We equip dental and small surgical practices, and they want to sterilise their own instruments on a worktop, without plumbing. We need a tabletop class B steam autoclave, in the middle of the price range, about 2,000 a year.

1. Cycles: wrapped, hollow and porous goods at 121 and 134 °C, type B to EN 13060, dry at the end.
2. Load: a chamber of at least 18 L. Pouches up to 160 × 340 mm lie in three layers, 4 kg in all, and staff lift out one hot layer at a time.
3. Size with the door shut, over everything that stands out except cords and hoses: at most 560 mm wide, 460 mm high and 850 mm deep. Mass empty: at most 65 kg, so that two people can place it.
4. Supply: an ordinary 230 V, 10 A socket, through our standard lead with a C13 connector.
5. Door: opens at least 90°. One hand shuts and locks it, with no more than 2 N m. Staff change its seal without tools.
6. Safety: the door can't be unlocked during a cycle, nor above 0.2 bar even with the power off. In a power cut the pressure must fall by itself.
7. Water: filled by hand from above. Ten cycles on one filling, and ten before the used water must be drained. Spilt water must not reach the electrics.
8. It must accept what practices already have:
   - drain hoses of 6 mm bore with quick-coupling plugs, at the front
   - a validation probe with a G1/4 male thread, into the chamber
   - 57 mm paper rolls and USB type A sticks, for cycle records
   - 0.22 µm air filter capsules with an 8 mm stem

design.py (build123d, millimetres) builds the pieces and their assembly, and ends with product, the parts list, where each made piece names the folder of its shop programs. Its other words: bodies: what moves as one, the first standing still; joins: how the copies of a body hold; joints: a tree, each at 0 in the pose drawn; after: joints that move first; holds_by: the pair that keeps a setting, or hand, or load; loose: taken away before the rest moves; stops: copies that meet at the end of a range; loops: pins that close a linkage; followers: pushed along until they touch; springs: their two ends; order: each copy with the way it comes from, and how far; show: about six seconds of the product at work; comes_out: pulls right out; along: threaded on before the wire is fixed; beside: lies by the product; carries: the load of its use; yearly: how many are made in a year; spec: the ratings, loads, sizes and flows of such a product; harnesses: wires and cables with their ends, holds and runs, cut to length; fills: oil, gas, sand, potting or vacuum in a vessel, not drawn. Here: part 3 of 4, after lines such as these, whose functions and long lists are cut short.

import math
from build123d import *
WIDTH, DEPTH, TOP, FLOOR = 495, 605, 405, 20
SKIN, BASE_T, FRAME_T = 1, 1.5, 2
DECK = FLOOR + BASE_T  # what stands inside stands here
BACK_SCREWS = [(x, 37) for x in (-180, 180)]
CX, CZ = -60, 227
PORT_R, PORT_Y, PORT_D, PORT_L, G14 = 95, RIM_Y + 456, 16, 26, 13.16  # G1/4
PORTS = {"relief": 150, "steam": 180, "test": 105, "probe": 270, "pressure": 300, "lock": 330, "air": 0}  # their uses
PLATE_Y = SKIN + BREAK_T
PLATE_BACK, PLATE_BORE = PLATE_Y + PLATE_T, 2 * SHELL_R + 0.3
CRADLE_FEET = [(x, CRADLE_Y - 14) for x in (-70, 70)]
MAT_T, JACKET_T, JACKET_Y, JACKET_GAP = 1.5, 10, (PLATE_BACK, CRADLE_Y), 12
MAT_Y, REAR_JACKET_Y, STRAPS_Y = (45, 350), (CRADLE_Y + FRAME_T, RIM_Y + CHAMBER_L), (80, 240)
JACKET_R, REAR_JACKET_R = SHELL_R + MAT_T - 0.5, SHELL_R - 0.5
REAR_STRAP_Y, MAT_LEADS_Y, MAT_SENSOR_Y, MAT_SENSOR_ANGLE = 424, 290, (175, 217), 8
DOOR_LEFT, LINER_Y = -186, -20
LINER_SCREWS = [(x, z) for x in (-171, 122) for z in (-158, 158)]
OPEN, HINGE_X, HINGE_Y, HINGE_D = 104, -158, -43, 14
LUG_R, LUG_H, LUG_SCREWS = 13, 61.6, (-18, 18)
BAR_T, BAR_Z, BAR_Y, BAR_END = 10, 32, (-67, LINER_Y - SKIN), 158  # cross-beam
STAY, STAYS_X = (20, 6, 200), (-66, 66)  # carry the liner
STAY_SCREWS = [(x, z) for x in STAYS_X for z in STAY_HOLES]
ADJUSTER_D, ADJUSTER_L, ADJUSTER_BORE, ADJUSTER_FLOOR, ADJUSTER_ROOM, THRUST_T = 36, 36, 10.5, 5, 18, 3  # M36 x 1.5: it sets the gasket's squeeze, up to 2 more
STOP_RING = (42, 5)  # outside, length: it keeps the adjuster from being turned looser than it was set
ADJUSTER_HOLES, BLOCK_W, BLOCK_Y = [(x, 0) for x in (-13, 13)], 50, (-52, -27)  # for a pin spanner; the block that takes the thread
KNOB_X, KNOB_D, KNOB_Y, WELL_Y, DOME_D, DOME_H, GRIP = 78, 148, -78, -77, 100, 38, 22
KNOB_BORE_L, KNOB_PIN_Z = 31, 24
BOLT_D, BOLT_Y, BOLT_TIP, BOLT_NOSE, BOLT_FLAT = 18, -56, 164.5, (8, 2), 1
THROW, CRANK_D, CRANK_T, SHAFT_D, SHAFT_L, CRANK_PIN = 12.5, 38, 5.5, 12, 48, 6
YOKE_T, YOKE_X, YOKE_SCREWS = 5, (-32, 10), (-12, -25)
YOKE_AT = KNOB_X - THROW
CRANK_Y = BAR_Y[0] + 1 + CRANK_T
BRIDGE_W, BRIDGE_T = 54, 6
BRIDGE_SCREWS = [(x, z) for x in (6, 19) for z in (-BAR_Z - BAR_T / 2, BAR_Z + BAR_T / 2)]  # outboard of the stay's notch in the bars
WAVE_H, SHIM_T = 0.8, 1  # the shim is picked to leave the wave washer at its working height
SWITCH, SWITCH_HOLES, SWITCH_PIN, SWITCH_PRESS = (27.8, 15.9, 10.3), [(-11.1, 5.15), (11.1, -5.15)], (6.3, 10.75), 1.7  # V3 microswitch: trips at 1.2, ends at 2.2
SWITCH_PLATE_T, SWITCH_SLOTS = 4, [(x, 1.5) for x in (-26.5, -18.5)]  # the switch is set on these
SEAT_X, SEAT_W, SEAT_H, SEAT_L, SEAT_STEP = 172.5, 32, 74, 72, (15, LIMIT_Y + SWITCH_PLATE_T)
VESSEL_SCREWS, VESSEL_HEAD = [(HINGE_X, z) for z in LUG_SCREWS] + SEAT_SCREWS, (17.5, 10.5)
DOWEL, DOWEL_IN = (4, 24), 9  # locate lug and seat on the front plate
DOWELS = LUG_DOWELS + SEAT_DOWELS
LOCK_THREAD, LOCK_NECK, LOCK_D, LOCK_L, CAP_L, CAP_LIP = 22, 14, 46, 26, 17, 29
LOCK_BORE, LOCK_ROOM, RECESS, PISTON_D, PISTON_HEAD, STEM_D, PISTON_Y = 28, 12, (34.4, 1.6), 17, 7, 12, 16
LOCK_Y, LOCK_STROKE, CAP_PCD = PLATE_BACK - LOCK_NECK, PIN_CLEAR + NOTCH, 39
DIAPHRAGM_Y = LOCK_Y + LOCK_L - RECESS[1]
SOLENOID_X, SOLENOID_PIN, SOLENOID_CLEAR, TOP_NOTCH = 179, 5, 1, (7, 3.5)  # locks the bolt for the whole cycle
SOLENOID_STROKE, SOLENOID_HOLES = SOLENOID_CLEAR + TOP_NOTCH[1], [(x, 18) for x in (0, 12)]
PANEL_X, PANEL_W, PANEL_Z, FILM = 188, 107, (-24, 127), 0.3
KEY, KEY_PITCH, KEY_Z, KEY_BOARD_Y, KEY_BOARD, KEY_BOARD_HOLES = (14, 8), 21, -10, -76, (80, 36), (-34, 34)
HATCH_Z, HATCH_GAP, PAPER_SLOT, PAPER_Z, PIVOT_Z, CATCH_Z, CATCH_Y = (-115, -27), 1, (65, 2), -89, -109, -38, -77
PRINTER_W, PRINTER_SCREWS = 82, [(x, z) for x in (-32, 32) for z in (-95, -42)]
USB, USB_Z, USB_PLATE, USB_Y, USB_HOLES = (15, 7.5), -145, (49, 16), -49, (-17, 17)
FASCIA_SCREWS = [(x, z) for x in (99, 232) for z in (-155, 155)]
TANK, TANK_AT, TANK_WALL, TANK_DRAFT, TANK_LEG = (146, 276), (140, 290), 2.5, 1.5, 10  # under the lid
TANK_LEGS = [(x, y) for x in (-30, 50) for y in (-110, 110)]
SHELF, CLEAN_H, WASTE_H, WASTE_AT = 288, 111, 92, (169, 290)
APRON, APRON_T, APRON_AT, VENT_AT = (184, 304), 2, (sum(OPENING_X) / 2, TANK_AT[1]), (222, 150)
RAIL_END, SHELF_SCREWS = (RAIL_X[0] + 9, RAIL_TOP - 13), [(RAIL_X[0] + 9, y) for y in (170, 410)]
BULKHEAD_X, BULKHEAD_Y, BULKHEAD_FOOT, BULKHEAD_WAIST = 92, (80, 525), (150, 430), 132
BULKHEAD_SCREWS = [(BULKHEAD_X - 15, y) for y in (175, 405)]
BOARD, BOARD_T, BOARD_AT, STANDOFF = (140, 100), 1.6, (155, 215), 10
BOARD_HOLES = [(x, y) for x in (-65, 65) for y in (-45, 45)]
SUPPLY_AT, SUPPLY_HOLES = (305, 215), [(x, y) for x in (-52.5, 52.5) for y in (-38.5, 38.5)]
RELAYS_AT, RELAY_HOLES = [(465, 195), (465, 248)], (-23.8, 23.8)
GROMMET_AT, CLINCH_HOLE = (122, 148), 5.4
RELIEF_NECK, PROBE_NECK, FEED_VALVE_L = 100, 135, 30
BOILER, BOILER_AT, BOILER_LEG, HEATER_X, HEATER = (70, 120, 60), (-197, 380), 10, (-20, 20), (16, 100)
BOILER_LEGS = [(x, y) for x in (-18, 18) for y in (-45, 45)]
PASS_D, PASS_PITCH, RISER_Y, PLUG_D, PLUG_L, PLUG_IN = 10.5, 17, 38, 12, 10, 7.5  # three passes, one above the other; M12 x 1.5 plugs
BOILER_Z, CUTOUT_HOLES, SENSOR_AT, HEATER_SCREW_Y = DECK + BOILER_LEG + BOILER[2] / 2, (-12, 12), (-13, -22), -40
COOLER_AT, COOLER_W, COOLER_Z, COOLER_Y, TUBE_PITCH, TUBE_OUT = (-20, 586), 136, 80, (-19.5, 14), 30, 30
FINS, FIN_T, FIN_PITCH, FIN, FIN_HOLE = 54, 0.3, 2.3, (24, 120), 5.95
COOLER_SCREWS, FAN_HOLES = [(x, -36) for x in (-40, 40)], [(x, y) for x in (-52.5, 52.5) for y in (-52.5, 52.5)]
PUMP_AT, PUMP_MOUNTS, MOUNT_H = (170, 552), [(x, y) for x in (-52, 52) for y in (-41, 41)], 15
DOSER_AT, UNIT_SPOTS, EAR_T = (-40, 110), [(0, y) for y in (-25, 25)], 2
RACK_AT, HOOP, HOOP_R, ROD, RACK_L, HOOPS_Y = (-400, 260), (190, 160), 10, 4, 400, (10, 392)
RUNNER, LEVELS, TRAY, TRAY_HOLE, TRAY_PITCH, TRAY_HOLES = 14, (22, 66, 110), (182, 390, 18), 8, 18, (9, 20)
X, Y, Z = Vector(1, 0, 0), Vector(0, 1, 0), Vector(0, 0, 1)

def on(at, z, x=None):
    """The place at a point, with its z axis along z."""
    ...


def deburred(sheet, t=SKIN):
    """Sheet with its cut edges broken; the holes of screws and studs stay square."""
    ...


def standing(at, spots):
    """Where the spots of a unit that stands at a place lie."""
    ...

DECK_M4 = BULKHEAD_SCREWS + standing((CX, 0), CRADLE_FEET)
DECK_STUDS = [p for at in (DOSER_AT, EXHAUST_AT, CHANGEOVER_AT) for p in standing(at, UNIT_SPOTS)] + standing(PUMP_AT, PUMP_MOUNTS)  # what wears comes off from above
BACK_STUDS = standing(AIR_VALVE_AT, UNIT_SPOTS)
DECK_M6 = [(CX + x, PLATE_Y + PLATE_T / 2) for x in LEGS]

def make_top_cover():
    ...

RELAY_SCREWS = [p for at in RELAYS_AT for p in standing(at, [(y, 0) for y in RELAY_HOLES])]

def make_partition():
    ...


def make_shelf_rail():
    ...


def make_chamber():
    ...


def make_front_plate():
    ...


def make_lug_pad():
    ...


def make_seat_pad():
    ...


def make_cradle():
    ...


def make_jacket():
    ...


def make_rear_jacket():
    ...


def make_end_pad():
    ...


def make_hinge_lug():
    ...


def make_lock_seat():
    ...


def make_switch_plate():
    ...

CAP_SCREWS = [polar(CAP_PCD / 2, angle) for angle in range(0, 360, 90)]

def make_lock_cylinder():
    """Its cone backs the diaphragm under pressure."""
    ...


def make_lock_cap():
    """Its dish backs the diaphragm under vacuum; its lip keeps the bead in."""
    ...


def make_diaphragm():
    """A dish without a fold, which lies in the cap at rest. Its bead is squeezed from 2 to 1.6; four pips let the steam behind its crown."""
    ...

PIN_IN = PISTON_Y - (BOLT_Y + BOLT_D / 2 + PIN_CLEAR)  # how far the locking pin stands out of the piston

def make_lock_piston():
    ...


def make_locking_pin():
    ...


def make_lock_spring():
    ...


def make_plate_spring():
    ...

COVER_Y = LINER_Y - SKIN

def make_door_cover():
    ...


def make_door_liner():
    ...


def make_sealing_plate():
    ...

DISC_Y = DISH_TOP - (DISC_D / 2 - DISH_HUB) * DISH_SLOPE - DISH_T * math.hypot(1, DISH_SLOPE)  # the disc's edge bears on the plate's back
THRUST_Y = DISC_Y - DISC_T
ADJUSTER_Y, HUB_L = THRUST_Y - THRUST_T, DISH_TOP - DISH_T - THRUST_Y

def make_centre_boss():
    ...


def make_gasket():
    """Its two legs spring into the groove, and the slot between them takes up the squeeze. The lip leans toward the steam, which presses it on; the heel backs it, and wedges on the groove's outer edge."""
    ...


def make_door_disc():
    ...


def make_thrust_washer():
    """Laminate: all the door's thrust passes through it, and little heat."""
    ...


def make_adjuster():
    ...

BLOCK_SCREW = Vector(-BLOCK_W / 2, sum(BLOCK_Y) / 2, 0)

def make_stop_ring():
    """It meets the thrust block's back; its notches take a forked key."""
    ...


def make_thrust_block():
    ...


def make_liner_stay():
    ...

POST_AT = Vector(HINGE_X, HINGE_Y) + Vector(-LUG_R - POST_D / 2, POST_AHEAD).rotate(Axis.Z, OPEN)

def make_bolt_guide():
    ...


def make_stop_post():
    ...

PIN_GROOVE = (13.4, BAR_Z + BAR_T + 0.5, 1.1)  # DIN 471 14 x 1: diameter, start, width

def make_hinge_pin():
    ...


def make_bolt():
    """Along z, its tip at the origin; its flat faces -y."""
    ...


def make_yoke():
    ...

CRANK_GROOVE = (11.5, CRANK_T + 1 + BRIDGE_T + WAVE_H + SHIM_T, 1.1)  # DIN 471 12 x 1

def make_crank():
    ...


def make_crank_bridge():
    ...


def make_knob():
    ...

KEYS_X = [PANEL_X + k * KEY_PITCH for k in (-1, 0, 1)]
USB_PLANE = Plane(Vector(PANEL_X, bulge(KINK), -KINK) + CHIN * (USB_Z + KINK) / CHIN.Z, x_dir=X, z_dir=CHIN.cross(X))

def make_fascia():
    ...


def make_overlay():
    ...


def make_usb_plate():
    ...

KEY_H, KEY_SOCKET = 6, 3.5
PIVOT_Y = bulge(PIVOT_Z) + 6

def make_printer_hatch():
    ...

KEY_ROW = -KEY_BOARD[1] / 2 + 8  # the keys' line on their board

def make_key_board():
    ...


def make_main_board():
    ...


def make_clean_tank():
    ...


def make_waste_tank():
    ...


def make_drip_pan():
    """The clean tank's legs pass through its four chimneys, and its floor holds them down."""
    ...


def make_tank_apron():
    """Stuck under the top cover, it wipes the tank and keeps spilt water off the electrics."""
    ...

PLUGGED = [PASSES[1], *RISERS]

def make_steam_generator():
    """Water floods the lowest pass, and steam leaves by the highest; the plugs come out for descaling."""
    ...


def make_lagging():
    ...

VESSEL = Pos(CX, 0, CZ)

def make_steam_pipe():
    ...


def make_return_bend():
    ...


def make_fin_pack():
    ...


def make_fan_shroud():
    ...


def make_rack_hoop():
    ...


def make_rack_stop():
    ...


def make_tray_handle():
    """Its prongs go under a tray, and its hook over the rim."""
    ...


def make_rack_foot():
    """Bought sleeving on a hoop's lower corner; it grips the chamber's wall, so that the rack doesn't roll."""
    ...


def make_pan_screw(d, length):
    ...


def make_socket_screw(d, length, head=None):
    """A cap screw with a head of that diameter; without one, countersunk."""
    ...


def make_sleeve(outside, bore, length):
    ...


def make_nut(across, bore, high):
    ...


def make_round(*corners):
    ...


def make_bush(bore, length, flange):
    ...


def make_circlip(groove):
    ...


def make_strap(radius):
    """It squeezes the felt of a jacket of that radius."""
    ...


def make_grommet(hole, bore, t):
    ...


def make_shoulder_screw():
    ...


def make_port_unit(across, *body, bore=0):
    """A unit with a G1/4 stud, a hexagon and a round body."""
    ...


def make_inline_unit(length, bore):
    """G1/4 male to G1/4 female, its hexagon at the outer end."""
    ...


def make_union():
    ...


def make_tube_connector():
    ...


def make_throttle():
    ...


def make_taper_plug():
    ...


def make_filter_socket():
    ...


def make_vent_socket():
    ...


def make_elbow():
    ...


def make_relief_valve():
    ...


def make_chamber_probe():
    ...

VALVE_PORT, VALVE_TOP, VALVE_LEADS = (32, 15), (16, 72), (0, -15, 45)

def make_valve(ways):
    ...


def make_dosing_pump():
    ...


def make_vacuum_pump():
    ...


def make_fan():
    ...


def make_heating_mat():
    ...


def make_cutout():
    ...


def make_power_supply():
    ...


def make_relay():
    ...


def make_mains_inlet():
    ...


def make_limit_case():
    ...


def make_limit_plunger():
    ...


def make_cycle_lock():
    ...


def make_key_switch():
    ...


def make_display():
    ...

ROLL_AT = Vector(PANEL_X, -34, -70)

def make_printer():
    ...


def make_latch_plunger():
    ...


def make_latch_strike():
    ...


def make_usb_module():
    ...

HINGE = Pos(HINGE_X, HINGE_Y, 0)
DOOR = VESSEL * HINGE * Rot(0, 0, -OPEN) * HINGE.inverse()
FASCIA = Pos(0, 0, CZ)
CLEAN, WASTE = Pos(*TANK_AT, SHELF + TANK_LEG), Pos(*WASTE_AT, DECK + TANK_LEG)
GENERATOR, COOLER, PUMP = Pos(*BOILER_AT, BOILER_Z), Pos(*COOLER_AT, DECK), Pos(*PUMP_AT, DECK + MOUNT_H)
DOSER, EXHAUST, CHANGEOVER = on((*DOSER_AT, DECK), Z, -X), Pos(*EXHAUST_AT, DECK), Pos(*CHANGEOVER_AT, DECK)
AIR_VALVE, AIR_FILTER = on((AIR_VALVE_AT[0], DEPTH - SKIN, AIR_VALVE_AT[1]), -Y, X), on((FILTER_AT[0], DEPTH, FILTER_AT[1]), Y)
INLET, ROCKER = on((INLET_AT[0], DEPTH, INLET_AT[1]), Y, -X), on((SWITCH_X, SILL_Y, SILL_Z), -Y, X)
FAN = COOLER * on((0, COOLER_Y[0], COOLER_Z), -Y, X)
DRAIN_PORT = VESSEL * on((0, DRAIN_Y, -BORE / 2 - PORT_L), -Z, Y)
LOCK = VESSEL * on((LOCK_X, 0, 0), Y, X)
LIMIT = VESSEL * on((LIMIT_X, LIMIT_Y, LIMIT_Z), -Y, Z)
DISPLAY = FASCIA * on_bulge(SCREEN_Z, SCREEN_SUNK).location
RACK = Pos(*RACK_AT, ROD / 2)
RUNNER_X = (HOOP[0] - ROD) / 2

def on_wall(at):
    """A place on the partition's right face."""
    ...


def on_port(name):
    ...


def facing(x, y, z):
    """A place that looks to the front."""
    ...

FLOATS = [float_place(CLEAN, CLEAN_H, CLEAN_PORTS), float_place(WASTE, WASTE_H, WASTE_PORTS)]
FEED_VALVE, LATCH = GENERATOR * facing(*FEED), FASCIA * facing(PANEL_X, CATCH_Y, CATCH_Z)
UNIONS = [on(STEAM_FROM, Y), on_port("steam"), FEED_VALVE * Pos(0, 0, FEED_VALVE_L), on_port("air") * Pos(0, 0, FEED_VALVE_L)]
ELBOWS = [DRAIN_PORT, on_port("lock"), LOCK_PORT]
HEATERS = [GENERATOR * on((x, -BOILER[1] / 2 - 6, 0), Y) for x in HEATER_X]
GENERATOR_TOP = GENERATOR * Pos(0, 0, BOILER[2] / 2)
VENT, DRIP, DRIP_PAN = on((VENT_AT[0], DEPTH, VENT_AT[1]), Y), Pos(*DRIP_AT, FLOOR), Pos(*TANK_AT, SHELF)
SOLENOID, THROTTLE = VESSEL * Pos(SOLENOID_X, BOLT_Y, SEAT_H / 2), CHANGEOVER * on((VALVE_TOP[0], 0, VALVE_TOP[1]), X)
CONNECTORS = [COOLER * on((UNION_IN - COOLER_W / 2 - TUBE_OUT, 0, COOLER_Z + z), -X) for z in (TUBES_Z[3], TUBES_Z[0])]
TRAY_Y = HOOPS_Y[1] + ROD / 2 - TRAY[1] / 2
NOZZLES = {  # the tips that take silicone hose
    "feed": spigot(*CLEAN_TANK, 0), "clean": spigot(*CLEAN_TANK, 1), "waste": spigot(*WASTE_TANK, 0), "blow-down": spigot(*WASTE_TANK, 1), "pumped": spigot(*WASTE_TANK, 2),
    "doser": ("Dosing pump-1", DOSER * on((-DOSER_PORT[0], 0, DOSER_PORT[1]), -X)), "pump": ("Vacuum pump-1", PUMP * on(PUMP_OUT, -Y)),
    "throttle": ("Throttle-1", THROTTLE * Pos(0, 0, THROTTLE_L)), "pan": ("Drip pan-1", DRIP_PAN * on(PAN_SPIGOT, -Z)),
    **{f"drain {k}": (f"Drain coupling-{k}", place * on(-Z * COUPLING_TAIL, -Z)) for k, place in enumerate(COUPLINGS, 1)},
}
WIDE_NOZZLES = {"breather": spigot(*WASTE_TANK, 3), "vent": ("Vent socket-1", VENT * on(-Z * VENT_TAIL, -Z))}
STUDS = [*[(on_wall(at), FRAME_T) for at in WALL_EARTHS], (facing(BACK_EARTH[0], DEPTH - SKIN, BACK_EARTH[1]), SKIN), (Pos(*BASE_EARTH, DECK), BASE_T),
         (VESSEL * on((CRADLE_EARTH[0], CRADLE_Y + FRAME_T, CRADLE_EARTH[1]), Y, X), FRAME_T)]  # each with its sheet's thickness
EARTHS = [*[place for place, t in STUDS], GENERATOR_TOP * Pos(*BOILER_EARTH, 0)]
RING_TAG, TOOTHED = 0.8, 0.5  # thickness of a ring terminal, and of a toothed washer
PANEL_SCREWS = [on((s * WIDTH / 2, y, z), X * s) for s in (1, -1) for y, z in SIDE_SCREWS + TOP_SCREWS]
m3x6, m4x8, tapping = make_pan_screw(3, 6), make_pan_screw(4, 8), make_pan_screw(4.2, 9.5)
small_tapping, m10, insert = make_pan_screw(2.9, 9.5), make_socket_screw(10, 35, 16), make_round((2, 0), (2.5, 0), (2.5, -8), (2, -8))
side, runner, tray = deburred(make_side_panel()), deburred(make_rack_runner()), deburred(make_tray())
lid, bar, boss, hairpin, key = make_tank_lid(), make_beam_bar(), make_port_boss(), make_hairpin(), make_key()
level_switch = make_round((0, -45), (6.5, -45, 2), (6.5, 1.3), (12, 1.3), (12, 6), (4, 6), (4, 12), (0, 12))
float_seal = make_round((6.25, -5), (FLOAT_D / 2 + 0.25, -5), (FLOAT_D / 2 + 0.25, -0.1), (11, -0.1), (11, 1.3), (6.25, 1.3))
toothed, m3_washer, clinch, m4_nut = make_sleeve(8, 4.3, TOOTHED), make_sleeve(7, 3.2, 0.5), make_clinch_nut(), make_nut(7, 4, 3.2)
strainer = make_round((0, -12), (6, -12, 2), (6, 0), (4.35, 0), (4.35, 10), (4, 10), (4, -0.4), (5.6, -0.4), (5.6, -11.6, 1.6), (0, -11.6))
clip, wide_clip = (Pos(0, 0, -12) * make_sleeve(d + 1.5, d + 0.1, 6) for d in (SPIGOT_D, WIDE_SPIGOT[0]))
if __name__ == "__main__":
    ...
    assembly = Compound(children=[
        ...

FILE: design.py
        Pos() * deburred(make_top_cover()),  # Top cover-1
        Pos(*TANK_AT, TOP - SKIN - APRON_T) * make_tank_apron(),  # Tank apron-1
        *[place * toothed for place in PANEL_SCREWS],  # Panel washer
        *[place * Pos(0, 0, TOOTHED) * tapping for place in PANEL_SCREWS],  # Panel screw
        *[on((x, DEPTH, z), Y) * tapping for x, z in BACK_SCREWS],  # Back screw
        *[on((*p, FLOOR), -Z) * make_pan_screw(4, 6) for p in DECK_M4],  # Deck screw
        *[place * make_sleeve(4, 0, 8) for place in [*[Pos(*p, FLOOR) for p in DECK_STUDS], *[facing(x, DEPTH, z) for x, z in BACK_STUDS]]],  # Unit stud
        *[place * Pos(*p, EAR_T) * m4_nut for place, spots in ((DOSER, UNIT_SPOTS), (EXHAUST, UNIT_SPOTS), (CHANGEOVER, UNIT_SPOTS), (PUMP, PUMP_MOUNTS), (AIR_VALVE, UNIT_SPOTS)) for p in spots],  # Unit nut
        *[on((*p, FLOOR), -Z) * make_round((0, -12), (3, -12), (3, 0), (5.25, 0), (5.25, 0.8), (2.5, 3.3), (0, 3.3)) for p in DECK_M6],  # Leg screw

        VESSEL * make_chamber(),  # Chamber-1
        *[place * boss for place in [*map(on_port, PORTS), DRAIN_PORT]],  # Port boss
        VESSEL * make_front_plate(),  # Front plate-1
        VESSEL * make_cradle(),  # Cradle-1
        *[Pos(*p, DECK + FRAME_T) * clinch for p in standing((CX, 0), CRADLE_FEET)],  # Cradle nut
        VESSEL * make_heating_mat(),  # Heating mat-1
        VESSEL * make_jacket(),  # Jacket-1
        VESSEL * make_rear_jacket(),  # Rear jacket-1
        VESSEL * facing(0, REAR_JACKET_Y[1] + JACKET_T, 0) * make_end_pad(),  # End pad-1
        *[VESSEL * on((0, y, 0), Y) * make_strap(JACKET_R) for y in STRAPS_Y],  # Jacket strap
        VESSEL * on((0, REAR_STRAP_Y, 0), Y) * make_strap(REAR_JACKET_R),  # Rear strap-1
        DRAIN_PORT * Pos(0, 0, -PORT_L) * strainer,  # Strainer-1
        VESSEL * make_lug_pad(),  # Lug pad-1
        VESSEL * make_seat_pad(),  # Seat pad-1
        *[VESSEL * facing(x, PLATE_Y + DOWEL_IN, z) * make_sleeve(DOWEL[0], 0, DOWEL[1]) for x, z in DOWELS],  # Dowel
        VESSEL * HINGE * make_hinge_lug(),  # Hinge lug-1
        *[VESSEL * HINGE * on((0, 0, s * LUG_H / 2), Z * s) * make_bush(HINGE_D, 12, 22) for s in (1, -1)],  # Hinge bush
        VESSEL * make_lock_seat(),  # Lock seat-1
        *[VESSEL * on((x, PLATE_BACK - VESSEL_HEAD[1], z), Y) * m10 for x, z in VESSEL_SCREWS],  # Vessel screw
        LOCK * Pos(0, 0, LOCK_Y) * make_lock_cylinder(),  # Lock cylinder-1
        LOCK * Pos(0, 0, PISTON_Y) * make_lock_piston(),  # Lock piston-1
        LOCK * Pos(0, 0, PISTON_Y - PIN_IN) * make_locking_pin(),  # Locking pin-1
        LOCK * make_lock_spring(),  # Lock spring-1
        LOCK * Pos(0, 0, DIAPHRAGM_Y) * make_diaphragm(),  # Diaphragm-1
        LOCK * Pos(0, 0, LOCK_Y + LOCK_L) * make_lock_cap(),  # Lock cap-1
        *[LOCK * Pos(*p, LOCK_Y + LOCK_L + CAP_L) * make_pan_screw(3, 25) for p in CAP_SCREWS],  # Cap screw
        LIMIT * make_switch_plate(),  # Switch plate-1
        LIMIT * make_limit_case(),  # Door switch-1
        LIMIT * make_limit_plunger(),  # Door switch plunger-1
        *[LIMIT * Pos(*p, z) * m3_washer for spots, z in ((SWITCH_HOLES, SWITCH[2]), (SWITCH_SLOTS, 0)) for p in spots],  # Switch washer
        *[LIMIT * Pos(*p, SWITCH[2] + 0.5) * make_pan_screw(3, 14) for p in SWITCH_HOLES],  # Switch screw
        *[LIMIT * Pos(*p, 0.5) * make_pan_screw(3, 10) for p in SWITCH_SLOTS],  # Setting screw
        SOLENOID * make_cycle_lock(),  # Cycle lock-1
        SOLENOID * Pos(0, 0, BOLT_D / 2 + SOLENOID_CLEAR - SEAT_H / 2) * make_sleeve(SOLENOID_PIN, 0, 57),  # Cycle lock pin-1
        *[SOLENOID * Pos(*p, 2) * make_pan_screw(3, 8) for p in SOLENOID_HOLES],  # Cycle lock screw

        DOOR * facing(0, DISC_Y, 0) * make_door_disc(),  # Door disc-1
        *[DOOR * Pos(0, 0, s * (BAR_Z + BAR_T / 2)) * bar for s in (1, -1)],  # Beam bar
        DOOR * make_bolt_guide(),  # Bolt guide-1
        DOOR * Pos(POST_AT) * make_stop_post(),  # Stop post-1
        DOOR * HINGE * make_hinge_pin(),  # Hinge pin-1
        *[DOOR * HINGE * on((0, 0, s * PIN_GROOVE[1]), Z * s) * make_circlip(PIN_GROOVE[0]) for s in (1, -1)],  # Hinge circlip
        DOOR * make_thrust_block(),  # Thrust block-1
        DOOR * facing(0, ADJUSTER_Y, 0) * make_adjuster(),  # Adjuster-1
        DOOR * facing(0, BLOCK_Y[1] + STOP_RING[1], 0) * make_stop_ring(),  # Stop ring-1
        DOOR * on((-ADJUSTER_D / 2, BLOCK_SCREW.Y, 0), -X) * make_sleeve(5, 0, 8),  # Adjuster screw-1
        DOOR * facing(0, THRUST_Y, 0) * make_thrust_washer(),  # Thrust washer-1
        *[DOOR * Pos(x, COVER_Y, 0) * make_liner_stay() for x in STAYS_X],  # Liner stay
        DOOR * deburred(make_door_liner()),  # Door liner-1
        *[DOOR * on((x, LINER_Y, z), Y) * m4x8 for x, z in STAY_SCREWS + LINER_SCREWS],  # Liner screw
        DOOR * on((0, 0, 0), Y, X) * make_sealing_plate(),  # Sealing plate-1
        DOOR * on((0, 0, 0), Y, X) * make_gasket(),  # Gasket-1
        DOOR * facing(0, THRUST_Y, 0) * make_centre_boss(),  # Centre boss-1
        DOOR * facing(0, THRUST_Y, 0) * make_shoulder_screw(),  # Centre screw-1
        DOOR * facing(0, ADJUSTER_Y - ADJUSTER_FLOOR, 0) * make_plate_spring(),  # Plate spring-1
        DOOR * on((BOLT_TIP, BOLT_Y, 0), X, -Z) * make_bolt(),  # Bolt-1
        DOOR * facing(YOKE_AT, BOLT_Y + BOLT_FLAT, 0) * make_yoke(),  # Yoke-1
        *[DOOR * facing(YOKE_AT + x, BOLT_Y + BOLT_FLAT - YOKE_T, 0) * make_socket_screw(4, 12) for x in YOKE_SCREWS],  # Yoke screw
        DOOR * facing(KNOB_X, CRANK_Y, 0) * make_crank(),  # Crank-1
        DOOR * facing(YOKE_AT, CRANK_Y + 4.5, 0) * make_sleeve(CRANK_PIN, 0, 10),  # Crank pin-1
        DOOR * facing(KNOB_X, BAR_Y[0], 0) * make_crank_bridge(),  # Crank bridge-1
        DOOR * on((KNOB_X, BAR_Y[0], 0), Y) * make_bush(SHAFT_D, 7, 20),  # Crank bush-1
        DOOR * facing(KNOB_X, BAR_Y[0] - BRIDGE_T, 0) * make_sleeve(18, 12.2, WAVE_H),  # Wave washer-1
        DOOR * facing(KNOB_X, BAR_Y[0] - BRIDGE_T - WAVE_H, 0) * make_sleeve(18, 12, SHIM_T),  # Shim ring-1
        DOOR * facing(KNOB_X, CRANK_Y - CRANK_GROOVE[1], 0) * make_circlip(CRANK_GROOVE[0]),  # Crank circlip-1
        *[DOOR * facing(KNOB_X + x, BAR_Y[0] - BRIDGE_T, z) * make_socket_screw(5, 16) for x, z in BRIDGE_SCREWS],  # Bridge screw
        DOOR * make_door_cover(),  # Door cover-1
        *[DOOR * on((x, COVER_Y, z), Y) * insert for x, z in LINER_SCREWS],  # Door insert
        DOOR * facing(KNOB_X, KNOB_Y, 0) * make_knob(),  # Knob-1
        DOOR * on((KNOB_X - GRIP / 2, KNOB_Y - KNOB_PIN_Z, 0), X) * make_sleeve(4, 2.4, GRIP),  # Knob pin-1

        FASCIA * make_fascia(),  # Fascia-1
        *[FASCIA * on((x, 0, z), Y) * insert for x, z in FASCIA_SCREWS],  # Fascia insert
        *[FASCIA * on((x, SKIN, z), Y) * m4x8 for x, z in FASCIA_SCREWS + standing((PANEL_X, 0), PRINTER_SCREWS)],  # Front screw
        FASCIA * make_overlay(),  # Overlay-1
        DISPLAY * make_display(),  # Display-1
        FASCIA * facing(PANEL_X, KEY_BOARD_Y + BOARD_T, KEY_Z - KEY_ROW) * make_key_board(),  # Key board-1
        *[FASCIA * facing(x, KEY_BOARD_Y, KEY_Z) * make_key_switch() for x in KEYS_X],  # Key switch
        *[FASCIA * facing(x, KEY_BOARD_Y - 2, KEY_Z) * make_sleeve(3.5, 0, 7.5) for x in KEYS_X],  # Key stem
        *[FASCIA * facing(x, KEY_BOARD_Y - 9.5 + KEY_SOCKET, KEY_Z) * key for x in KEYS_X],  # Key
        *[FASCIA * on((PANEL_X + x, y, z), Y) * small_tapping for xs, y, z in ((KEY_BOARD_HOLES, KEY_BOARD_Y + BOARD_T, KEY_Z), (USB_HOLES, USB_Y + 3, USB_Z)) for x in xs],  # Fascia screw
        FASCIA * facing(PANEL_X, USB_Y, USB_Z) * make_usb_module(),  # USB module-1
        FASCIA * USB_PLANE.location * make_usb_plate(),  # USB plate-1
        FASCIA * make_printer(),  # Printer-1
        FASCIA * on(ROLL_AT - Vector(28.5, 0, 5), X) * make_sleeve(40, 12, 57),  # Paper roll-1
        FASCIA * make_printer_hatch(),  # Printer hatch-1
        *[FASCIA * on((PANEL_X + s * (PRINTER_W / 2 + 3), PIVOT_Y, PIVOT_Z), -X * s) * make_sleeve(3, 0, 12) for s in (1, -1)],  # Hatch pin
        LATCH * make_round((3.35, -38), (0, -38), (0, -40), (5.02, -40), (5.02, 0), (6.25, 0), (6.25, 0.6), (3.35, 0.6)),  # Hatch latch-1
        LATCH * make_latch_plunger(),  # Latch plunger-1
        LATCH * make_latch_strike(),  # Latch strike-1

        Pos() * make_partition(),  # Partition-1
        *[place * clinch for place in [*[Pos(*p, DECK + FRAME_T) for p in BULKHEAD_SCREWS], *[on((BULKHEAD_X - FRAME_T, *p), -X) for p in RELAY_SCREWS]]],  # Partition nut
        Pos() * make_shelf_rail(),  # Shelf rail-1
        *[place * tapping for place in [*[Pos(*p, SHELF) for p in SHELF_SCREWS], facing(RAIL_END[0], 0, RAIL_END[1]), on((RAIL_END[0], DEPTH, RAIL_END[1]), Y)]],  # Rail screw
        DRIP_PAN * make_drip_pan(),  # Drip pan-1
        DRIP * make_grommet(12, 8, BASE_T),  # Drip grommet-1
        CLEAN * make_clean_tank(),  # Clean tank-1
        CLEAN * Pos(0, 0, CLEAN_H) * lid,  # Tank lid-1
        WASTE * make_waste_tank(),  # Waste tank-1
        WASTE * Pos(0, 0, WASTE_H) * lid,  # Waste tank lid-1
        *[place * level_switch for place in FLOATS],  # Float switch
        *[place * float_seal for place in FLOATS],  # Float seal
        *[on((*p, z), -Z) * make_pan_screw(3.5, 9.5) for at, z in ((TANK_AT, SHELF - FRAME_T), (WASTE_AT, FLOOR)) for p in standing(at, TANK_LEGS)],  # Tank screw
        VENT * make_vent_socket(),  # Vent socket-1
        VENT * Pos(0, 0, -SKIN - 3) * make_nut(19, 16, 3),  # Vent nut-1
        *[place * clip for copy, place in NOZZLES.values()],  # Hose clip
        *[place * wide_clip for copy, place in WIDE_NOZZLES.values()],  # Vent clip
        DOSER * make_dosing_pump(),  # Dosing pump-1
        FEED_VALVE * make_inline_unit(FEED_VALVE_L, 4),  # Feed valve-1
        GENERATOR * make_steam_generator(),  # Steam generator-1
        *[GENERATOR * on(mouth + inward * PLUG_IN, -inward) * make_taper_plug() for mouth, inward in PLUGGED],  # Generator plug
        GENERATOR * make_lagging(),  # Lagging-1
        *[place * make_sleeve(HEATER[0], 0, HEATER[1]) for place in HEATERS],  # Cartridge heater
        *[GENERATOR * Pos(x, HEATER_SCREW_Y, HEATER[0] / 2 + 20) * make_round((0, 0), (2, 0), (2, -20), (0, -20)) for x in HEATER_X],  # Heater screw
        GENERATOR_TOP * make_cutout(),  # Cut-out-1
        *[GENERATOR_TOP * Pos(x, 0, 1) * m3x6 for x in CUTOUT_HOLES],  # Cut-out screw
        GENERATOR_TOP * Pos(*SENSOR_AT, 0) * make_round((0, -6), (3, -6), (3, 0), (5, 0), (5, 5), (2.5, 5), (2.5, 14), (0, 14)),  # Generator sensor-1
        *[Pos(*p, DECK) * make_sleeve(8, 4.3, BOILER_LEG) for p in standing(BOILER_AT, BOILER_LEGS)],  # Generator spacer
        *[on((*p, FLOOR), -Z) * make_pan_screw(4, 20) for p in standing(BOILER_AT, BOILER_LEGS)],  # Generator screw
        *[place * make_union() for place in UNIONS],  # Union
        *[place * make_elbow() for place in ELBOWS],  # Elbow
        Pos() * make_steam_pipe(),  # Steam pipe-1
        on_port("relief") * make_inline_unit(RELIEF_NECK, 7),  # Relief neck-1
        on_port("relief") * Pos(0, 0, RELIEF_NECK) * make_relief_valve(),  # Relief valve-1
        on_port("test") * make_inline_unit(PROBE_NECK, 8),  # Probe neck-1
        on_port("test") * Pos(0, 0, PROBE_NECK) * make_port_unit(17, (7, 5), (7, 6)),  # Test plug-1
        on_port("probe") * make_chamber_probe(),  # Chamber probe-1
        on_port("pressure") * make_port_unit(22, (10, 5), (10, 34, 2), (3, 34), (3, 38), bore=3),  # Pressure transmitter-1
        *[place * make_valve(2) for place in (EXHAUST, AIR_VALVE)],  # Solenoid valve
        CHANGEOVER * make_valve(3),  # Changeover valve-1
        THROTTLE * make_throttle(),  # Throttle-1
        on_port("air") * make_inline_unit(FEED_VALVE_L, 4),  # Air check valve-1
        AIR_FILTER * make_filter_socket(),  # Filter socket-1
        AIR_FILTER * Pos(0, 0, -SKIN - 2.5) * make_nut(17, 14, 2.5),  # Filter nut-1
        AIR_FILTER * Pos(0, 0, 1) * Torus(4.5, 0.75),  # Filter seal-1
        AIR_FILTER * make_round((0, -11), (3.4, -11), (4, -8), (4, 4), (8, 4), (26, 8, 2), (26, 19, 2), (5, 22), (5, 27), (0, 27)),  # Air filter-1

        COOLER * make_fan_shroud(),  # Fan shroud-1
        *[COOLER * on((*p, -BASE_T), -Z) * tapping for p in COOLER_SCREWS],  # Shroud screw
        COOLER * on((-(FINS - 1) * FIN_PITCH / 2, 0, COOLER_Z), X, Y) * make_fin_pack(),  # Fin pack-1
        *[COOLER * on((COOLER_W / 2 + 3, 0, COOLER_Z + s * TUBE_PITCH), Y * s, X) * hairpin for s in (1, -1)],  # Hairpin
        COOLER * on((-COOLER_W / 2 - 14, 0, COOLER_Z), Y, -X) * make_return_bend(),  # Return bend-1
        *[place * make_tube_connector() for place in CONNECTORS],  # Tube connector
        FAN * make_fan(),  # Fan-1
        *[FAN * Pos(*p, 25) * make_pan_screw(4.2, 32) for p in FAN_HOLES],  # Fan screw
        PUMP * make_vacuum_pump(),  # Vacuum pump-1
        *[PUMP * Pos(*p, 0) * make_round((0, 10), (2, 10), (2, 0), (7.5, 0), (7.5, -MOUNT_H), (2, -MOUNT_H), (2, 8 - MOUNT_H), (0, 8 - MOUNT_H)) for p in PUMP_MOUNTS],  # Pump mount

        on_wall(BOARD_AT) * Pos(0, 0, STANDOFF - FRAME_T) * make_main_board(),  # Main board-1
        *[on_wall(BOARD_AT) * Pos(*p, -FRAME_T) * make_sleeve(4.2, 3, STANDOFF) for p in BOARD_HOLES],  # Standoff
        *[on_wall(BOARD_AT) * Pos(*p, STANDOFF - FRAME_T + BOARD_T) * m3x6 for p in BOARD_HOLES],  # Board screw
        on_wall(SUPPLY_AT) * make_power_supply(),  # Power supply-1
        *[on_wall(SUPPLY_AT) * on((*p, -FRAME_T), -Z) * m3_washer for p in SUPPLY_HOLES],  # Supply washer
        *[on_wall(SUPPLY_AT) * on((*p, -FRAME_T - 0.5), -Z) * make_pan_screw(3, 4) for p in SUPPLY_HOLES],  # Supply screw
        *[on_wall(at) * make_relay() for at in RELAYS_AT],  # Heater relay
        *[on_wall(p) * Pos(0, 0, 3) * m4x8 for p in RELAY_SCREWS],  # Relay screw
        *[place * Pos(0, 0, -t) * make_sleeve(4, 0, 12) for place, t in STUDS],  # Earth stud
        *[place * Pos(0, 0, RING_TAG) * toothed for place in EARTHS],  # Earth washer
        *[place * Pos(0, 0, RING_TAG + TOOTHED) * m4_nut for place, t in STUDS],  # Earth nut
        EARTHS[-1] * Pos(0, 0, RING_TAG + TOOTHED) * m4x8,  # Earth screw-1
        on_wall(GROMMET_AT) * Pos(0, 0, -FRAME_T) * make_grommet(16, 12, FRAME_T),  # Grommet-1
        INLET * make_mains_inlet(),  # Mains inlet-1

        *[RACK * Pos(0, y, 0) * make_rack_hoop() for y in HOOPS_Y],  # Rack hoop
        *[RACK * Pos(0, RACK_L / 2, z) * Rot(0, 0, turn) * Pos(RUNNER_X, 0, 0) * runner for z in LEVELS for turn in (0, 180)],  # Rack runner
        RACK * Pos(0, HOOPS_Y[1] + ROD, -ROD / 2) * make_rack_stop(),  # Rack stop-1
        *[RACK * Pos(0, y, HOOP_R) * Rot(0, 0, turn) * Pos(HOOP[0] / 2 - HOOP_R, 0, 0) * make_rack_foot() for y in HOOPS_Y for turn in (0, 180)],  # Rack foot
        *[RACK * Pos(0, TRAY_Y, z + SKIN) * tray for z in LEVELS],  # Tray
        RACK * Pos(0, TRAY_Y, LEVELS[2] + 2 * SKIN) * make_tray_handle(),  # Tray handle-1
    ])


def point(place, *at):
    """A point of a place, in the product's frame."""
    return [round(v, 2) for v in (place * Pos(Vector(*at))).position]


def way(place, direction):
    return [round(v, 4) for v in (place * Pos(direction)).position - place.position]


def copies(name, last, first=1):
    return [f"{name}-{k}" for k in range(first, last + 1)]


def put(names, direction=None, travel=40, **more):
    return {"put": [names] if isinstance(names, str) else names, **({"from": list(direction), "travel": travel} if direction else {}), **more}


def group(name, *steps):
    return {"group": name, "steps": list(steps)}


def made(name, material, finish, **more):
    return {name: {"folder": name.lower().replace(" ", "_"), "material": material, "finish": finish, **more}}


def thread(d, pitch, start, end, male=True):
    return {"male": male, "d": d, "pitch": pitch, "from": [0, 0, start], "to": [0, 0, end]}


def tapped(d, depth, starts, direction):
    return [{"male": False, "d": d, "pitch": {3: 0.5, 4: 0.7}[d], "from": list(p), "to": list(Vector(p) + direction * depth)} for p in starts]


def unit(name, material, finish, grams, *threads, **more):
    return {"bought": name, "material": material, "finish": finish, "grams": grams, **({"threads": list(threads)} if threads else {}), **more}


WHITE, IVORY, STEEL, POLISHED, BLACK, NICKEL = "#e4e3e6 paint", "#e6e4e6 plastic", "stainless steel", "chrome", "black plastic", "nickel"
S304, S355, DC01 = "stainless steel 304", "structural steel S355", "steel DC01"
STUD = thread(G14, 1.337, 0, -9)
LAMINATE, FELT = "G10 laminate", ("Jacket", "Rear jacket", "End pad", "Lagging")
SOLENOID_BOLT = "solenoid bolt 24 V 3 W, 5 mm pin, out when energised, spring return, with a 2 A contact that closes when it is out"
ROCKER_SWITCH = "mains rocker switch, 2-pole, 16 A 250 V, snap-in"
PUSH_LATCH = "magnetic push latch 10 x 40, drill-in, 14 mm travel, with strike"
MICROSWITCH, TACT = "snap-action microswitch V3, plunger, 16 A 250 V, tabs 6.3, 125 C", "tactile push switch, 6 mm square, long stem, 3.4 N"
OUT, IN, FREE = (way(DOOR, v) for v in (-Y, Y, X))  # the open door's front, back and free edge

PIECES = {
    **made("Base", DC01, WHITE), **made("Side panel", DC01, WHITE), **made("Top cover", DC01, WHITE), **made("Back panel", DC01, WHITE),
    **made("Front panel", S304, "#b9cde6 plastic"),  # bare stainless under a pale blue film, which is peeled at lug and seat
    **made("Partition", "aluminium 5052-H32", "aluminium"), **made("Shelf rail", "galvanised steel DX51D", "zinc steel"), **made("Floor rail", DC01, WHITE),
    **made("Sill seal", "rubber EPDM", "black rubber"), **made("Rim seal", "rubber EPDM", "black rubber"),
    **made("Lug pad", LAMINATE, "#b7c49a plastic"), **made("Seat pad", LAMINATE, "#b7c49a plastic"), **made("Thrust washer", LAMINATE, "#b7c49a plastic"),
    **made("Chamber", S304, STEEL), **made("Port boss", S304, STEEL), **made("Cradle", S304, STEEL), **made("Front plate", S304, STEEL),
    **{key: piece for name in FELT for key, piece in made(name, "felt", "white felt").items()},  # needled glass fibre, good to 500 C, not wool
    **made("Hinge lug", "steel C45", "zinc steel"), **made("Lock seat", "steel C45", "zinc steel"),
    **made("Lock cylinder", "brass C360", "brass", threads=[thread(LOCK_THREAD, 1.5, 0, LOCK_NECK - 2.65)]), **made("Lock cap", "stainless steel 303", STEEL),
    **made("Lock piston", "stainless steel 303", STEEL), **made("Locking pin", "stainless steel 420", STEEL), **made("Diaphragm", "silicone", "white rubber"),
    **made("Lock spring", S304, STEEL), **made("Plate spring", S304, STEEL), **made("Switch plate", S355, "zinc steel"),
    **made("Door disc", S355, "zinc steel"), **made("Beam bar", S355, "zinc steel"), **made("Bolt guide", S355, "zinc steel"), **made("Stop post", S355, "zinc steel"),
    **made("Thrust block", S355, "zinc steel", threads=[{"male": False, "d": ADJUSTER_D, "pitch": 1.5, "from": [0, BLOCK_Y[0], 0], "to": [0, BLOCK_Y[1], 0]}]),
    **made("Adjuster", "brass C360", "brass", threads=[thread(ADJUSTER_D, 1.5, 0, ADJUSTER_L)]),
    **made("Stop ring", "brass C360", "brass", threads=[thread(ADJUSTER_D, 1.5, 0, STOP_RING[1], False)]), **made("Liner stay", S355, "zinc steel"),
    **made("Hinge pin", "stainless steel 420", STEEL), **made("Bolt", "stainless steel 420", STEEL),
    **made("Yoke", "steel C45", "blackened steel"), **made("Crank", "steel C45", "zinc steel"), **made("Crank bridge", S355, "zinc steel"),
    **made("Door liner", S304, POLISHED), **made("Sealing plate", S304, POLISHED), **made("Centre boss", S304, STEEL), **made("Gasket", "silicone", "#a9a59b rubber"),
    **made("Door cover", "PC-ABS V0", IVORY), **made("Knob", "ABS V0", "#1458c8 plastic"), **made("Fascia", "PC-ABS V0", IVORY), **made("Printer hatch", "ABS V0", IVORY),
    **made("Overlay", "PET", "#a9b4c4 plastic"), **made("USB plate", "PET", "#1c3fc0 plastic"), **made("Key", "ABS V0", "#23305c plastic"),
    **made("Key board", "FR4", "green"), **made("Main board", "FR4", "green"),
    **made("Clean tank", "PP", IVORY), **made("Waste tank", "PP", IVORY), **made("Tank lid", "PP", IVORY), **made("Waste tank lid", "PP", IVORY, folder="tank_lid"),
    **made("Tank apron", "rubber EPDM", "#d2d2d6 rubber"), **made("Drip pan", "PP", IVORY), **made("Tray handle", "aluminium 5052-H32", "aluminium"),
    **made("Steam generator", "aluminium 6061-T6", "aluminium"), **made("Steam pipe", "copper", "copper"),
    **made("Fan shroud", "galvanised steel DX51D", "zinc steel"), **made("Fin pack", "aluminium 1050-H14", "aluminium"),
    **made("Hairpin", "copper", "copper"), **made("Return bend", "copper", "copper"),
    **made("Rack hoop", S304, STEEL), **made("Rack runner", S304, STEEL), **made("Rack stop", S304, STEEL), **made("Tray", "aluminium 5052-H32", "aluminium"),
    **{name: {"bought": standard} for standard, names in {
        "TAPPING 4.2x9.5": ("Panel screw", "Back screw", "Shroud screw", "Rail screw"), "TAPPING 3.5x9.5": ("Tank screw",), "TAPPING 2.9x9.5": ("Fascia screw",), "TAPPING 4.2x32": ("Fan screw",),
        "ISO7045 M4x8": ("Front screw", "Relay screw", "Earth screw"), "ISO7045 M4x6": ("Deck screw",), "ISO7045 M4x20": ("Generator screw",),
        "ISO7045 M3x6": ("Board screw", "Cut-out screw"), "ISO7045 M3x4": ("Supply screw",), "ISO7045 M3x10": ("Setting screw",), "ISO7045 M3x14": ("Switch screw",),
        "ISO7045 M3x25": ("Cap screw",), "ISO7089 M3": ("Switch washer", "Supply washer"), "ISO7380 M6x12": ("Leg screw",), "ISO7045 M3x8": ("Cycle lock screw",),
        "ISO10642 M4x12": ("Yoke screw",), "ISO10642 M5x16": ("Bridge screw",), "ISO4026 M4x20": ("Heater screw",),
        "ISO4032 M8": ("Foot nut",), "ISO4032 M4": ("Earth nut", "Unit nut"), "INSERT M4x8": ("Door insert", "Fascia insert"),
        "CLINCH M4": ("Cradle nut", "Partition nut"), "STANDOFF M3x10": ("Standoff",), "STUD M4x12": ("Earth stud",), "STUD M4x8": ("Unit stud",),
    }.items() for name in names},
    **{name: {"bought": standard, "material": "stainless steel A2", "finish": STEEL}
       for name, standard in (("Liner screw", "ISO7045 M4x8"), ("Vessel screw", "ISO4762 M10x35"), ("Dowel", "ISO2338 4x24"))},
    "Filter seal": {"bought": "ORING 7.5x1.5", "material": "rubber EPDM", "finish": "black rubber"},
    "Adjuster screw": unit("set screw M5 x 8 with brass tip", "steel", "blackened steel", 0.9, thread(5, 0.8, 0, 8)),
    "Cycle lock": unit(SOLENOID_BOLT, "steel", "zinc steel", 70), "Cycle lock pin": unit(SOLENOID_BOLT, "stainless steel 420", STEEL, 9),
    "Rack foot": unit("silicone sleeving 4 x 6, 10 long", "silicone", "white rubber", 0.2),
    "Hose clip": unit("spring hose clip for 8 mm hose", "spring steel", "zinc steel", 0.8, flexible=True),
    "Vent clip": unit("spring hose clip for 14 mm hose", "spring steel", "zinc steel", 1.2, flexible=True),
    "Generator plug": unit("taper screw plug M12 x 1.5, DIN 906, stainless, with sealant", "stainless steel 316", STEEL, 6, thread(PLUG_D, 1.5, 0, PLUG_L)),
    "Tube connector": unit("straight compression connector, 6 mm tube, stainless", "stainless steel 316", STEEL, 18),
    "Throttle": unit("orifice nozzle 1.0 mm, M8 x 1, 6 mm barb, stainless, with seal", "stainless steel 316", STEEL, 9, thread(8, 1, 0, -6)),  # 0.3 g/s of steam at most, which the condenser can take
    "Air check valve": unit("springless check valve G1/4 with a silicone disc, opens toward its stud at 0.003 bar, stainless, 200 C", "stainless steel 316", STEEL, 55, STUD, thread(G14, 1.337, FEED_VALVE_L, FEED_VALVE_L - 11, False)),
    **{name: unit("toothed lock washer M4, DIN 6798", "spring steel", "zinc steel", 0.2) for name in ("Earth washer", "Panel washer")},  # they bite through the paint
    "Centre screw": unit("shoulder screw 10 x 30, M8, ISO 7379, 12.9", "alloy steel", "blackened steel", 33, thread(8, 1.25, 0, -13)),
    "Wave washer": unit("wave spring washer 12 x 18 x 0.2, for 12 mm shaft, 25 N", "spring steel", "steel", 0.2, flexible=True),
    "Shim ring": unit("shim ring 12 x 18 x 1, steel, DIN 988", "steel", "steel", 1.1),
    "Hatch pin": unit("half-length grooved pin 3 x 12, ISO 8745", "steel", "zinc steel", 0.7),
    "Crank pin": unit("hardened dowel pin 6 m6 x 10, steel, ISO 8734", "steel", "steel", 2.2),
    "Knob pin": unit("spring pin 4 x 22", "spring steel", "blackened steel", 1.5),
    "Hinge bush": unit("flanged composite bush 14 x 16 x 12, flange 22", "steel", "grey", 6),
    "Crank bush": unit("flanged composite bush 12 x 14 x 7, flange 20", "steel", "grey", 3),
    "Hinge circlip": unit("shaft circlip DIN 471 14 x 1, groove 13.4 x 1.1", "spring steel", "blackened steel", 0.6, flexible=True),
    "Crank circlip": unit("shaft circlip DIN 471 12 x 1, groove 11.5 x 1.1", "spring steel", "blackened steel", 0.5, flexible=True),
    "Foot": unit("rubber foot with stud 42 x 20, M8 x 10, 75 kg", "rubber", "black rubber", 40, thread(8, 1.25, 0, 10)),
    "Drain coupling": unit("self-sealing quick coupling, bulkhead M14x1, 6 mm barb", "brass", "#b9b08e metal", 55, thread(14, 1, 0, -9)),
    **{name: unit("thin panel nut M14x1, hexagon 17, 2.5 thick, brass", "brass", NICKEL, 2, thread(14, 1, 0, 2.5, False)) for name in ("Coupling nut", "Filter nut")},
    "Mains switch": unit(ROCKER_SWITCH, "pa66", BLACK, 10.9), "Rocker": unit(ROCKER_SWITCH, "pa66", BLACK, 3.6),
    "Door switch": unit(MICROSWITCH, "pbt", BLACK, 6.1), "Door switch plunger": unit(MICROSWITCH, "pbt", "red plastic", 0.1),
    "Hatch latch": unit(PUSH_LATCH, "pom", "grey plastic", 2.6), "Latch plunger": unit(PUSH_LATCH, "pom", "white plastic", 2.1), "Latch strike": unit(PUSH_LATCH, "steel", "zinc steel", 1.9),
    "Key switch": unit(TACT, "pa66", BLACK, 0.3), "Key stem": unit(TACT, "pa66", BLACK, 0.1),
    "Heating mat": unit("silicone heating mat 230 V 700 W, self-adhesive, with Pt1000 and 180 C thermal cut-out at its middle", "silicone", "#b5482f rubber", 520),
    **{name: unit("stainless cable tie 8 x 1000", S304, STEEL, 16, flexible=True) for name in ("Jacket strap", "Rear strap")},
    "Strainer": unit("stainless mesh thimble strainer 12 x 12, with a spigot 8.7 x 10", S304, STEEL, 2),
    "Display": unit("3.5 inch serial LCD module 5 V 1 W", "glass", "#4b5661 plastic", 55),
    "USB module": unit("USB flash drive recorder module, type A socket, serial, 5 V", "steel", STEEL, 14),
    "Printer": unit("thermal printer for 57 mm rolls in a steel frame, serial, 24 V 12 W", "steel", BLACK, 210, *tapped(4, 9, [(PANEL_X + x, 0, z) for x, z in PRINTER_SCREWS], -Y)),
    "Paper roll": unit("thermal paper roll 57 x 40", "paper", "white", 55, prop=True),
    "Float switch": unit("side-entry reed float switch, 13 mm stem", "PP", "white plastic", 14),
    "Float seal": unit("silicone push-in seal for a 16 mm hole", "silicone", "white rubber", 1),
    "Dosing pump": unit("solenoid dosing pump 24 V 18 W, 6 bar, with filter, check valve, rubber foot and 6 mm compression outlet", "PPS", BLACK, 230),
    "Cartridge heater": unit("cartridge heater 16 x 100, 230 V 500 W", S304, STEEL, 95),
    "Cut-out": unit("ceramic bimetal thermal cut-out, 220 C, opens when hot, 10 A, manual reset", "ceramic", "white", 7),
    "Generator sensor": unit("screw-in temperature sensor Pt1000, M6, 300 C", S304, STEEL, 8, thread(6, 1, 0, -6)),
    "Generator spacer": unit("stainless spacer sleeve 4.3 x 8 x 10", S304, STEEL, 3),
    "Union": unit("compression union G1/4, 6 mm tube, stainless, with PTFE seal", "stainless steel 316", STEEL, 26, STUD),
    "Elbow": unit("swivel compression elbow G1/4, 6 mm tube, stainless, with PTFE seal", "stainless steel 316", STEEL, 38, STUD),
    "Relief valve": unit("steam relief valve G1/4, 2.6 bar, with test ring", "brass", "brass", 90, STUD),
    "Relief neck": unit("extension G1/4 male to female, 100 long, stainless", "stainless steel 316", STEEL, 170, STUD, thread(G14, 1.337, RELIEF_NECK, RELIEF_NECK - 11, False)),
    "Probe neck": unit("extension G1/4 male to female, 135 long, 8 mm bore, stainless", "stainless steel 316", STEEL, 225, STUD, thread(G14, 1.337, PROBE_NECK, PROBE_NECK - 11, False)),
    "Feed valve": unit("spring-loaded check valve G1/4, opens at 1.5 bar, stainless, 200 C", "stainless steel 316", STEEL, 55, STUD,
                       thread(G14, 1.337, FEED_VALVE_L, FEED_VALVE_L - 11, False)),  # a vacuum cannot draw water through it
    "Test plug": unit("hexagon plug G1/4, stainless, with PTFE seal", "stainless steel 316", STEEL, 20, STUD),
    "Chamber probe": unit("temperature probe Pt1000, 4 x 32, G1/4, cable, 250 C", "stainless steel 316", STEEL, 35, STUD),
    "Pressure transmitter": unit("steam pressure transmitter G1/4, 0 to 4 bar absolute, 5 V, cable, 150 C", "stainless steel 316", STEEL, 60, STUD),
    "Solenoid valve": unit("steam solenoid valve 2/2, open at rest, 24 V 6 W, with foot and 6 mm compression fittings", "brass", "brass", 260),  # a power cut vents the chamber
    "Changeover valve": unit("steam solenoid valve 3/2, 24 V 6 W, with foot, 6 mm compression fittings and a check valve in its rest port", "brass", "brass", 290,
                             {"male": False, "d": 8, "pitch": 1, "from": [VALVE_TOP[0], 0, VALVE_TOP[1]], "to": [VALVE_TOP[0] - 8, 0, VALVE_TOP[1]]}),
    "Filter socket": unit("bulkhead socket M14x1 for an 8 mm stem, 6 mm compression tail", "brass", NICKEL, 22, thread(14, 1, 0, -9)),
    "Vent socket": unit("bulkhead hose connector M16x1, 10 mm barbs", "PP", "white plastic", 5, thread(16, 1, 0, -9)),
    "Vent nut": unit("thin panel nut M16x1, hexagon 19, 3 thick, brass", "brass", NICKEL, 3, thread(16, 1, 0, 3, False)),
    "Drip grommet": unit("rubber hose grommet, 8 mm bore", "rubber", "black rubber", 1),
    "Grommet": unit("open rubber grommet, 12 mm bore", "rubber", "black rubber", 1),
    "Air filter": unit("bacterial air filter capsule 0.22 um, 52 mm", "PP", "white plastic", 18),
    "Fan": unit("ball-bearing fan 120 mm, 24 V 5 W", "pbt", BLACK, 160),
    "Vacuum pump": unit("two-stage diaphragm vacuum pump 24 V 50 W, 20 L/min, -0.92 bar, for wet vapour, with 6 mm compression inlet", "aluminium", "aluminium", 2100),
    "Pump mount": unit("rubber anti-vibration mount M4, male and female", "rubber", "black rubber", 8, thread(4, 0.7, 0, 10), thread(4, 0.7, -MOUNT_H, 8 - MOUNT_H, False)),
    "Power supply": unit("enclosed power supply 24 V 108 W, 4.5 A, 129 x 97 x 30", "aluminium", "aluminium", 340, *tapped(3, 2, [(*p, 0) for p in SUPPLY_HOLES], Z)),
    "Heater relay": unit("solid state relay 25 A, 24 to 380 V AC, control 3 to 32 V DC", "pbt", BLACK, 100),
    "Mains inlet": unit("IEC appliance inlet C14, 10 A, with fuse, snap-in, 1 mm panel", "pa6", BLACK, 17),
}

CLINCHED = {"Partition-1": [*copies("Standoff", 4), *copies("Partition nut", 6), *copies("Earth stud", 2)], "Back panel-1": ["Earth stud-3", *copies("Unit stud", 12, 11)],
            "Base-1": ["Earth stud-4", *copies("Unit stud", 10)], "Cradle-1": [*copies("Cradle nut", 2), "Earth stud-5"]}
# The screws of door and door switch, the stop ring and the units' nuts are set with threadlocker, and the G1/4 studs seat on PTFE rings
# Bolt, guide, seat and yoke slot are greased with PTFE grease for 200 C
JOINS = [
    *[[name, "Chamber-1", "weld"] for name in [*copies("Port boss", 8), "Front plate-1", "Cradle-1"]],  # TIG
    ["Heating mat-1", "Chamber-1", "glue"], *[[name, "Jacket-1", "tie"] for name in copies("Jacket strap", 2)], ["Strainer-1", "Port boss-8", "rests"],
    ["Rear strap-1", "Rear jacket-1", "tie"], ["Rear jacket-1", "Chamber-1", "press"],  # its strap squeezes it on all round
    *[["End pad-1", name, "press"] for name in copies("Port boss", 7)], *[["Lagging-1", name, "press"] for name in copies("Generator spacer", 4)],
    *[[name, "Base-1", "weld"] for name in copies("Floor rail", 2)],  # MIG, in stitches
    *[[name, "Front panel-1", "glue"] for name in ("Sill seal-1", "Rim seal-1")], *[[name, "Front plate-1", "press"] for name in copies("Dowel", 4)],
    *[[f"{clip}-{k}", copy, "clamp"] for clip, tips in (("Hose clip", NOZZLES), ("Vent clip", WIDE_NOZZLES)) for k, (copy, place) in enumerate(tips.values(), 1)],
    *[[f"Rack foot-{k}", f"Rack hoop-{(k + 1) // 2}", "press"] for k in (1, 2, 3, 4)], ["Tray handle-1", "Tray-3", "rests"],
    *[[name, "Hinge lug-1", "press"] for name in copies("Hinge bush", 2)], ["Locking pin-1", "Lock piston-1", "press"],
    *[[bar, name, "weld"] for bar in copies("Beam bar", 2) for name in ("Thrust block-1", "Bolt guide-1", "Stop post-1", *copies("Liner stay", 2))],  # MIG
    ["Centre boss-1", "Sealing plate-1", "weld"], ["Door disc-1", "Centre boss-1", "press"], ["Gasket-1", "Sealing plate-1", "press"],
    ["Crank pin-1", "Crank-1", "press"], ["Crank bush-1", "Crank bridge-1", "press"], ["Knob pin-1", "Crank-1", "press"], ["Knob pin-1", "Knob-1", "press"],
    *[[name, cover, "press"] for kind, cover in (("Door", "Door cover-1"), ("Fascia", "Fascia-1")) for name in copies(f"{kind} insert", 4)],  # knurled, melted in
    *[[name, "Fascia-1", "glue"] for name in ("Overlay-1", "USB plate-1", "Display-1")], ["Tank apron-1", "Top cover-1", "glue"],
    *[[f"Key switch-{k}", "Key board-1", "solder"] for k in (1, 2, 3)], *[[f"Key-{k}", f"Key stem-{k}", "press"] for k in (1, 2, 3)],
    *[[name, "Printer-1", "press"] for name in [*copies("Hatch pin", 2), "Hatch latch-1"]],  # their grooves and ribs grip
    ["Latch strike-1", "Printer hatch-1", "glue"], ["Paper roll-1", "Printer-1", "rests"],
    ["Mains switch-1", "Base-1", "snap"], ["Mains inlet-1", "Back panel-1", "snap"],
    *[[f"Float seal-{k}", name, "press"] for k, tank in ((1, "Clean"), (2, "Waste")) for name in (f"Float switch-{k}", f"{tank} tank-1")],
    ["Waste tank lid-1", "Waste tank-1", "weld"],  # hot plate
    *[[name, sheet, "press"] for sheet, names in CLINCHED.items() for name in names],  # self-clinching
    *[["Steam pipe-1", name, "crimp"] for name in copies("Union", 2)], *[[f"Hairpin-{k}", f"Tube connector-{k}", "crimp"] for k in (1, 2)],  # the nuts squeeze ferrules onto the tube
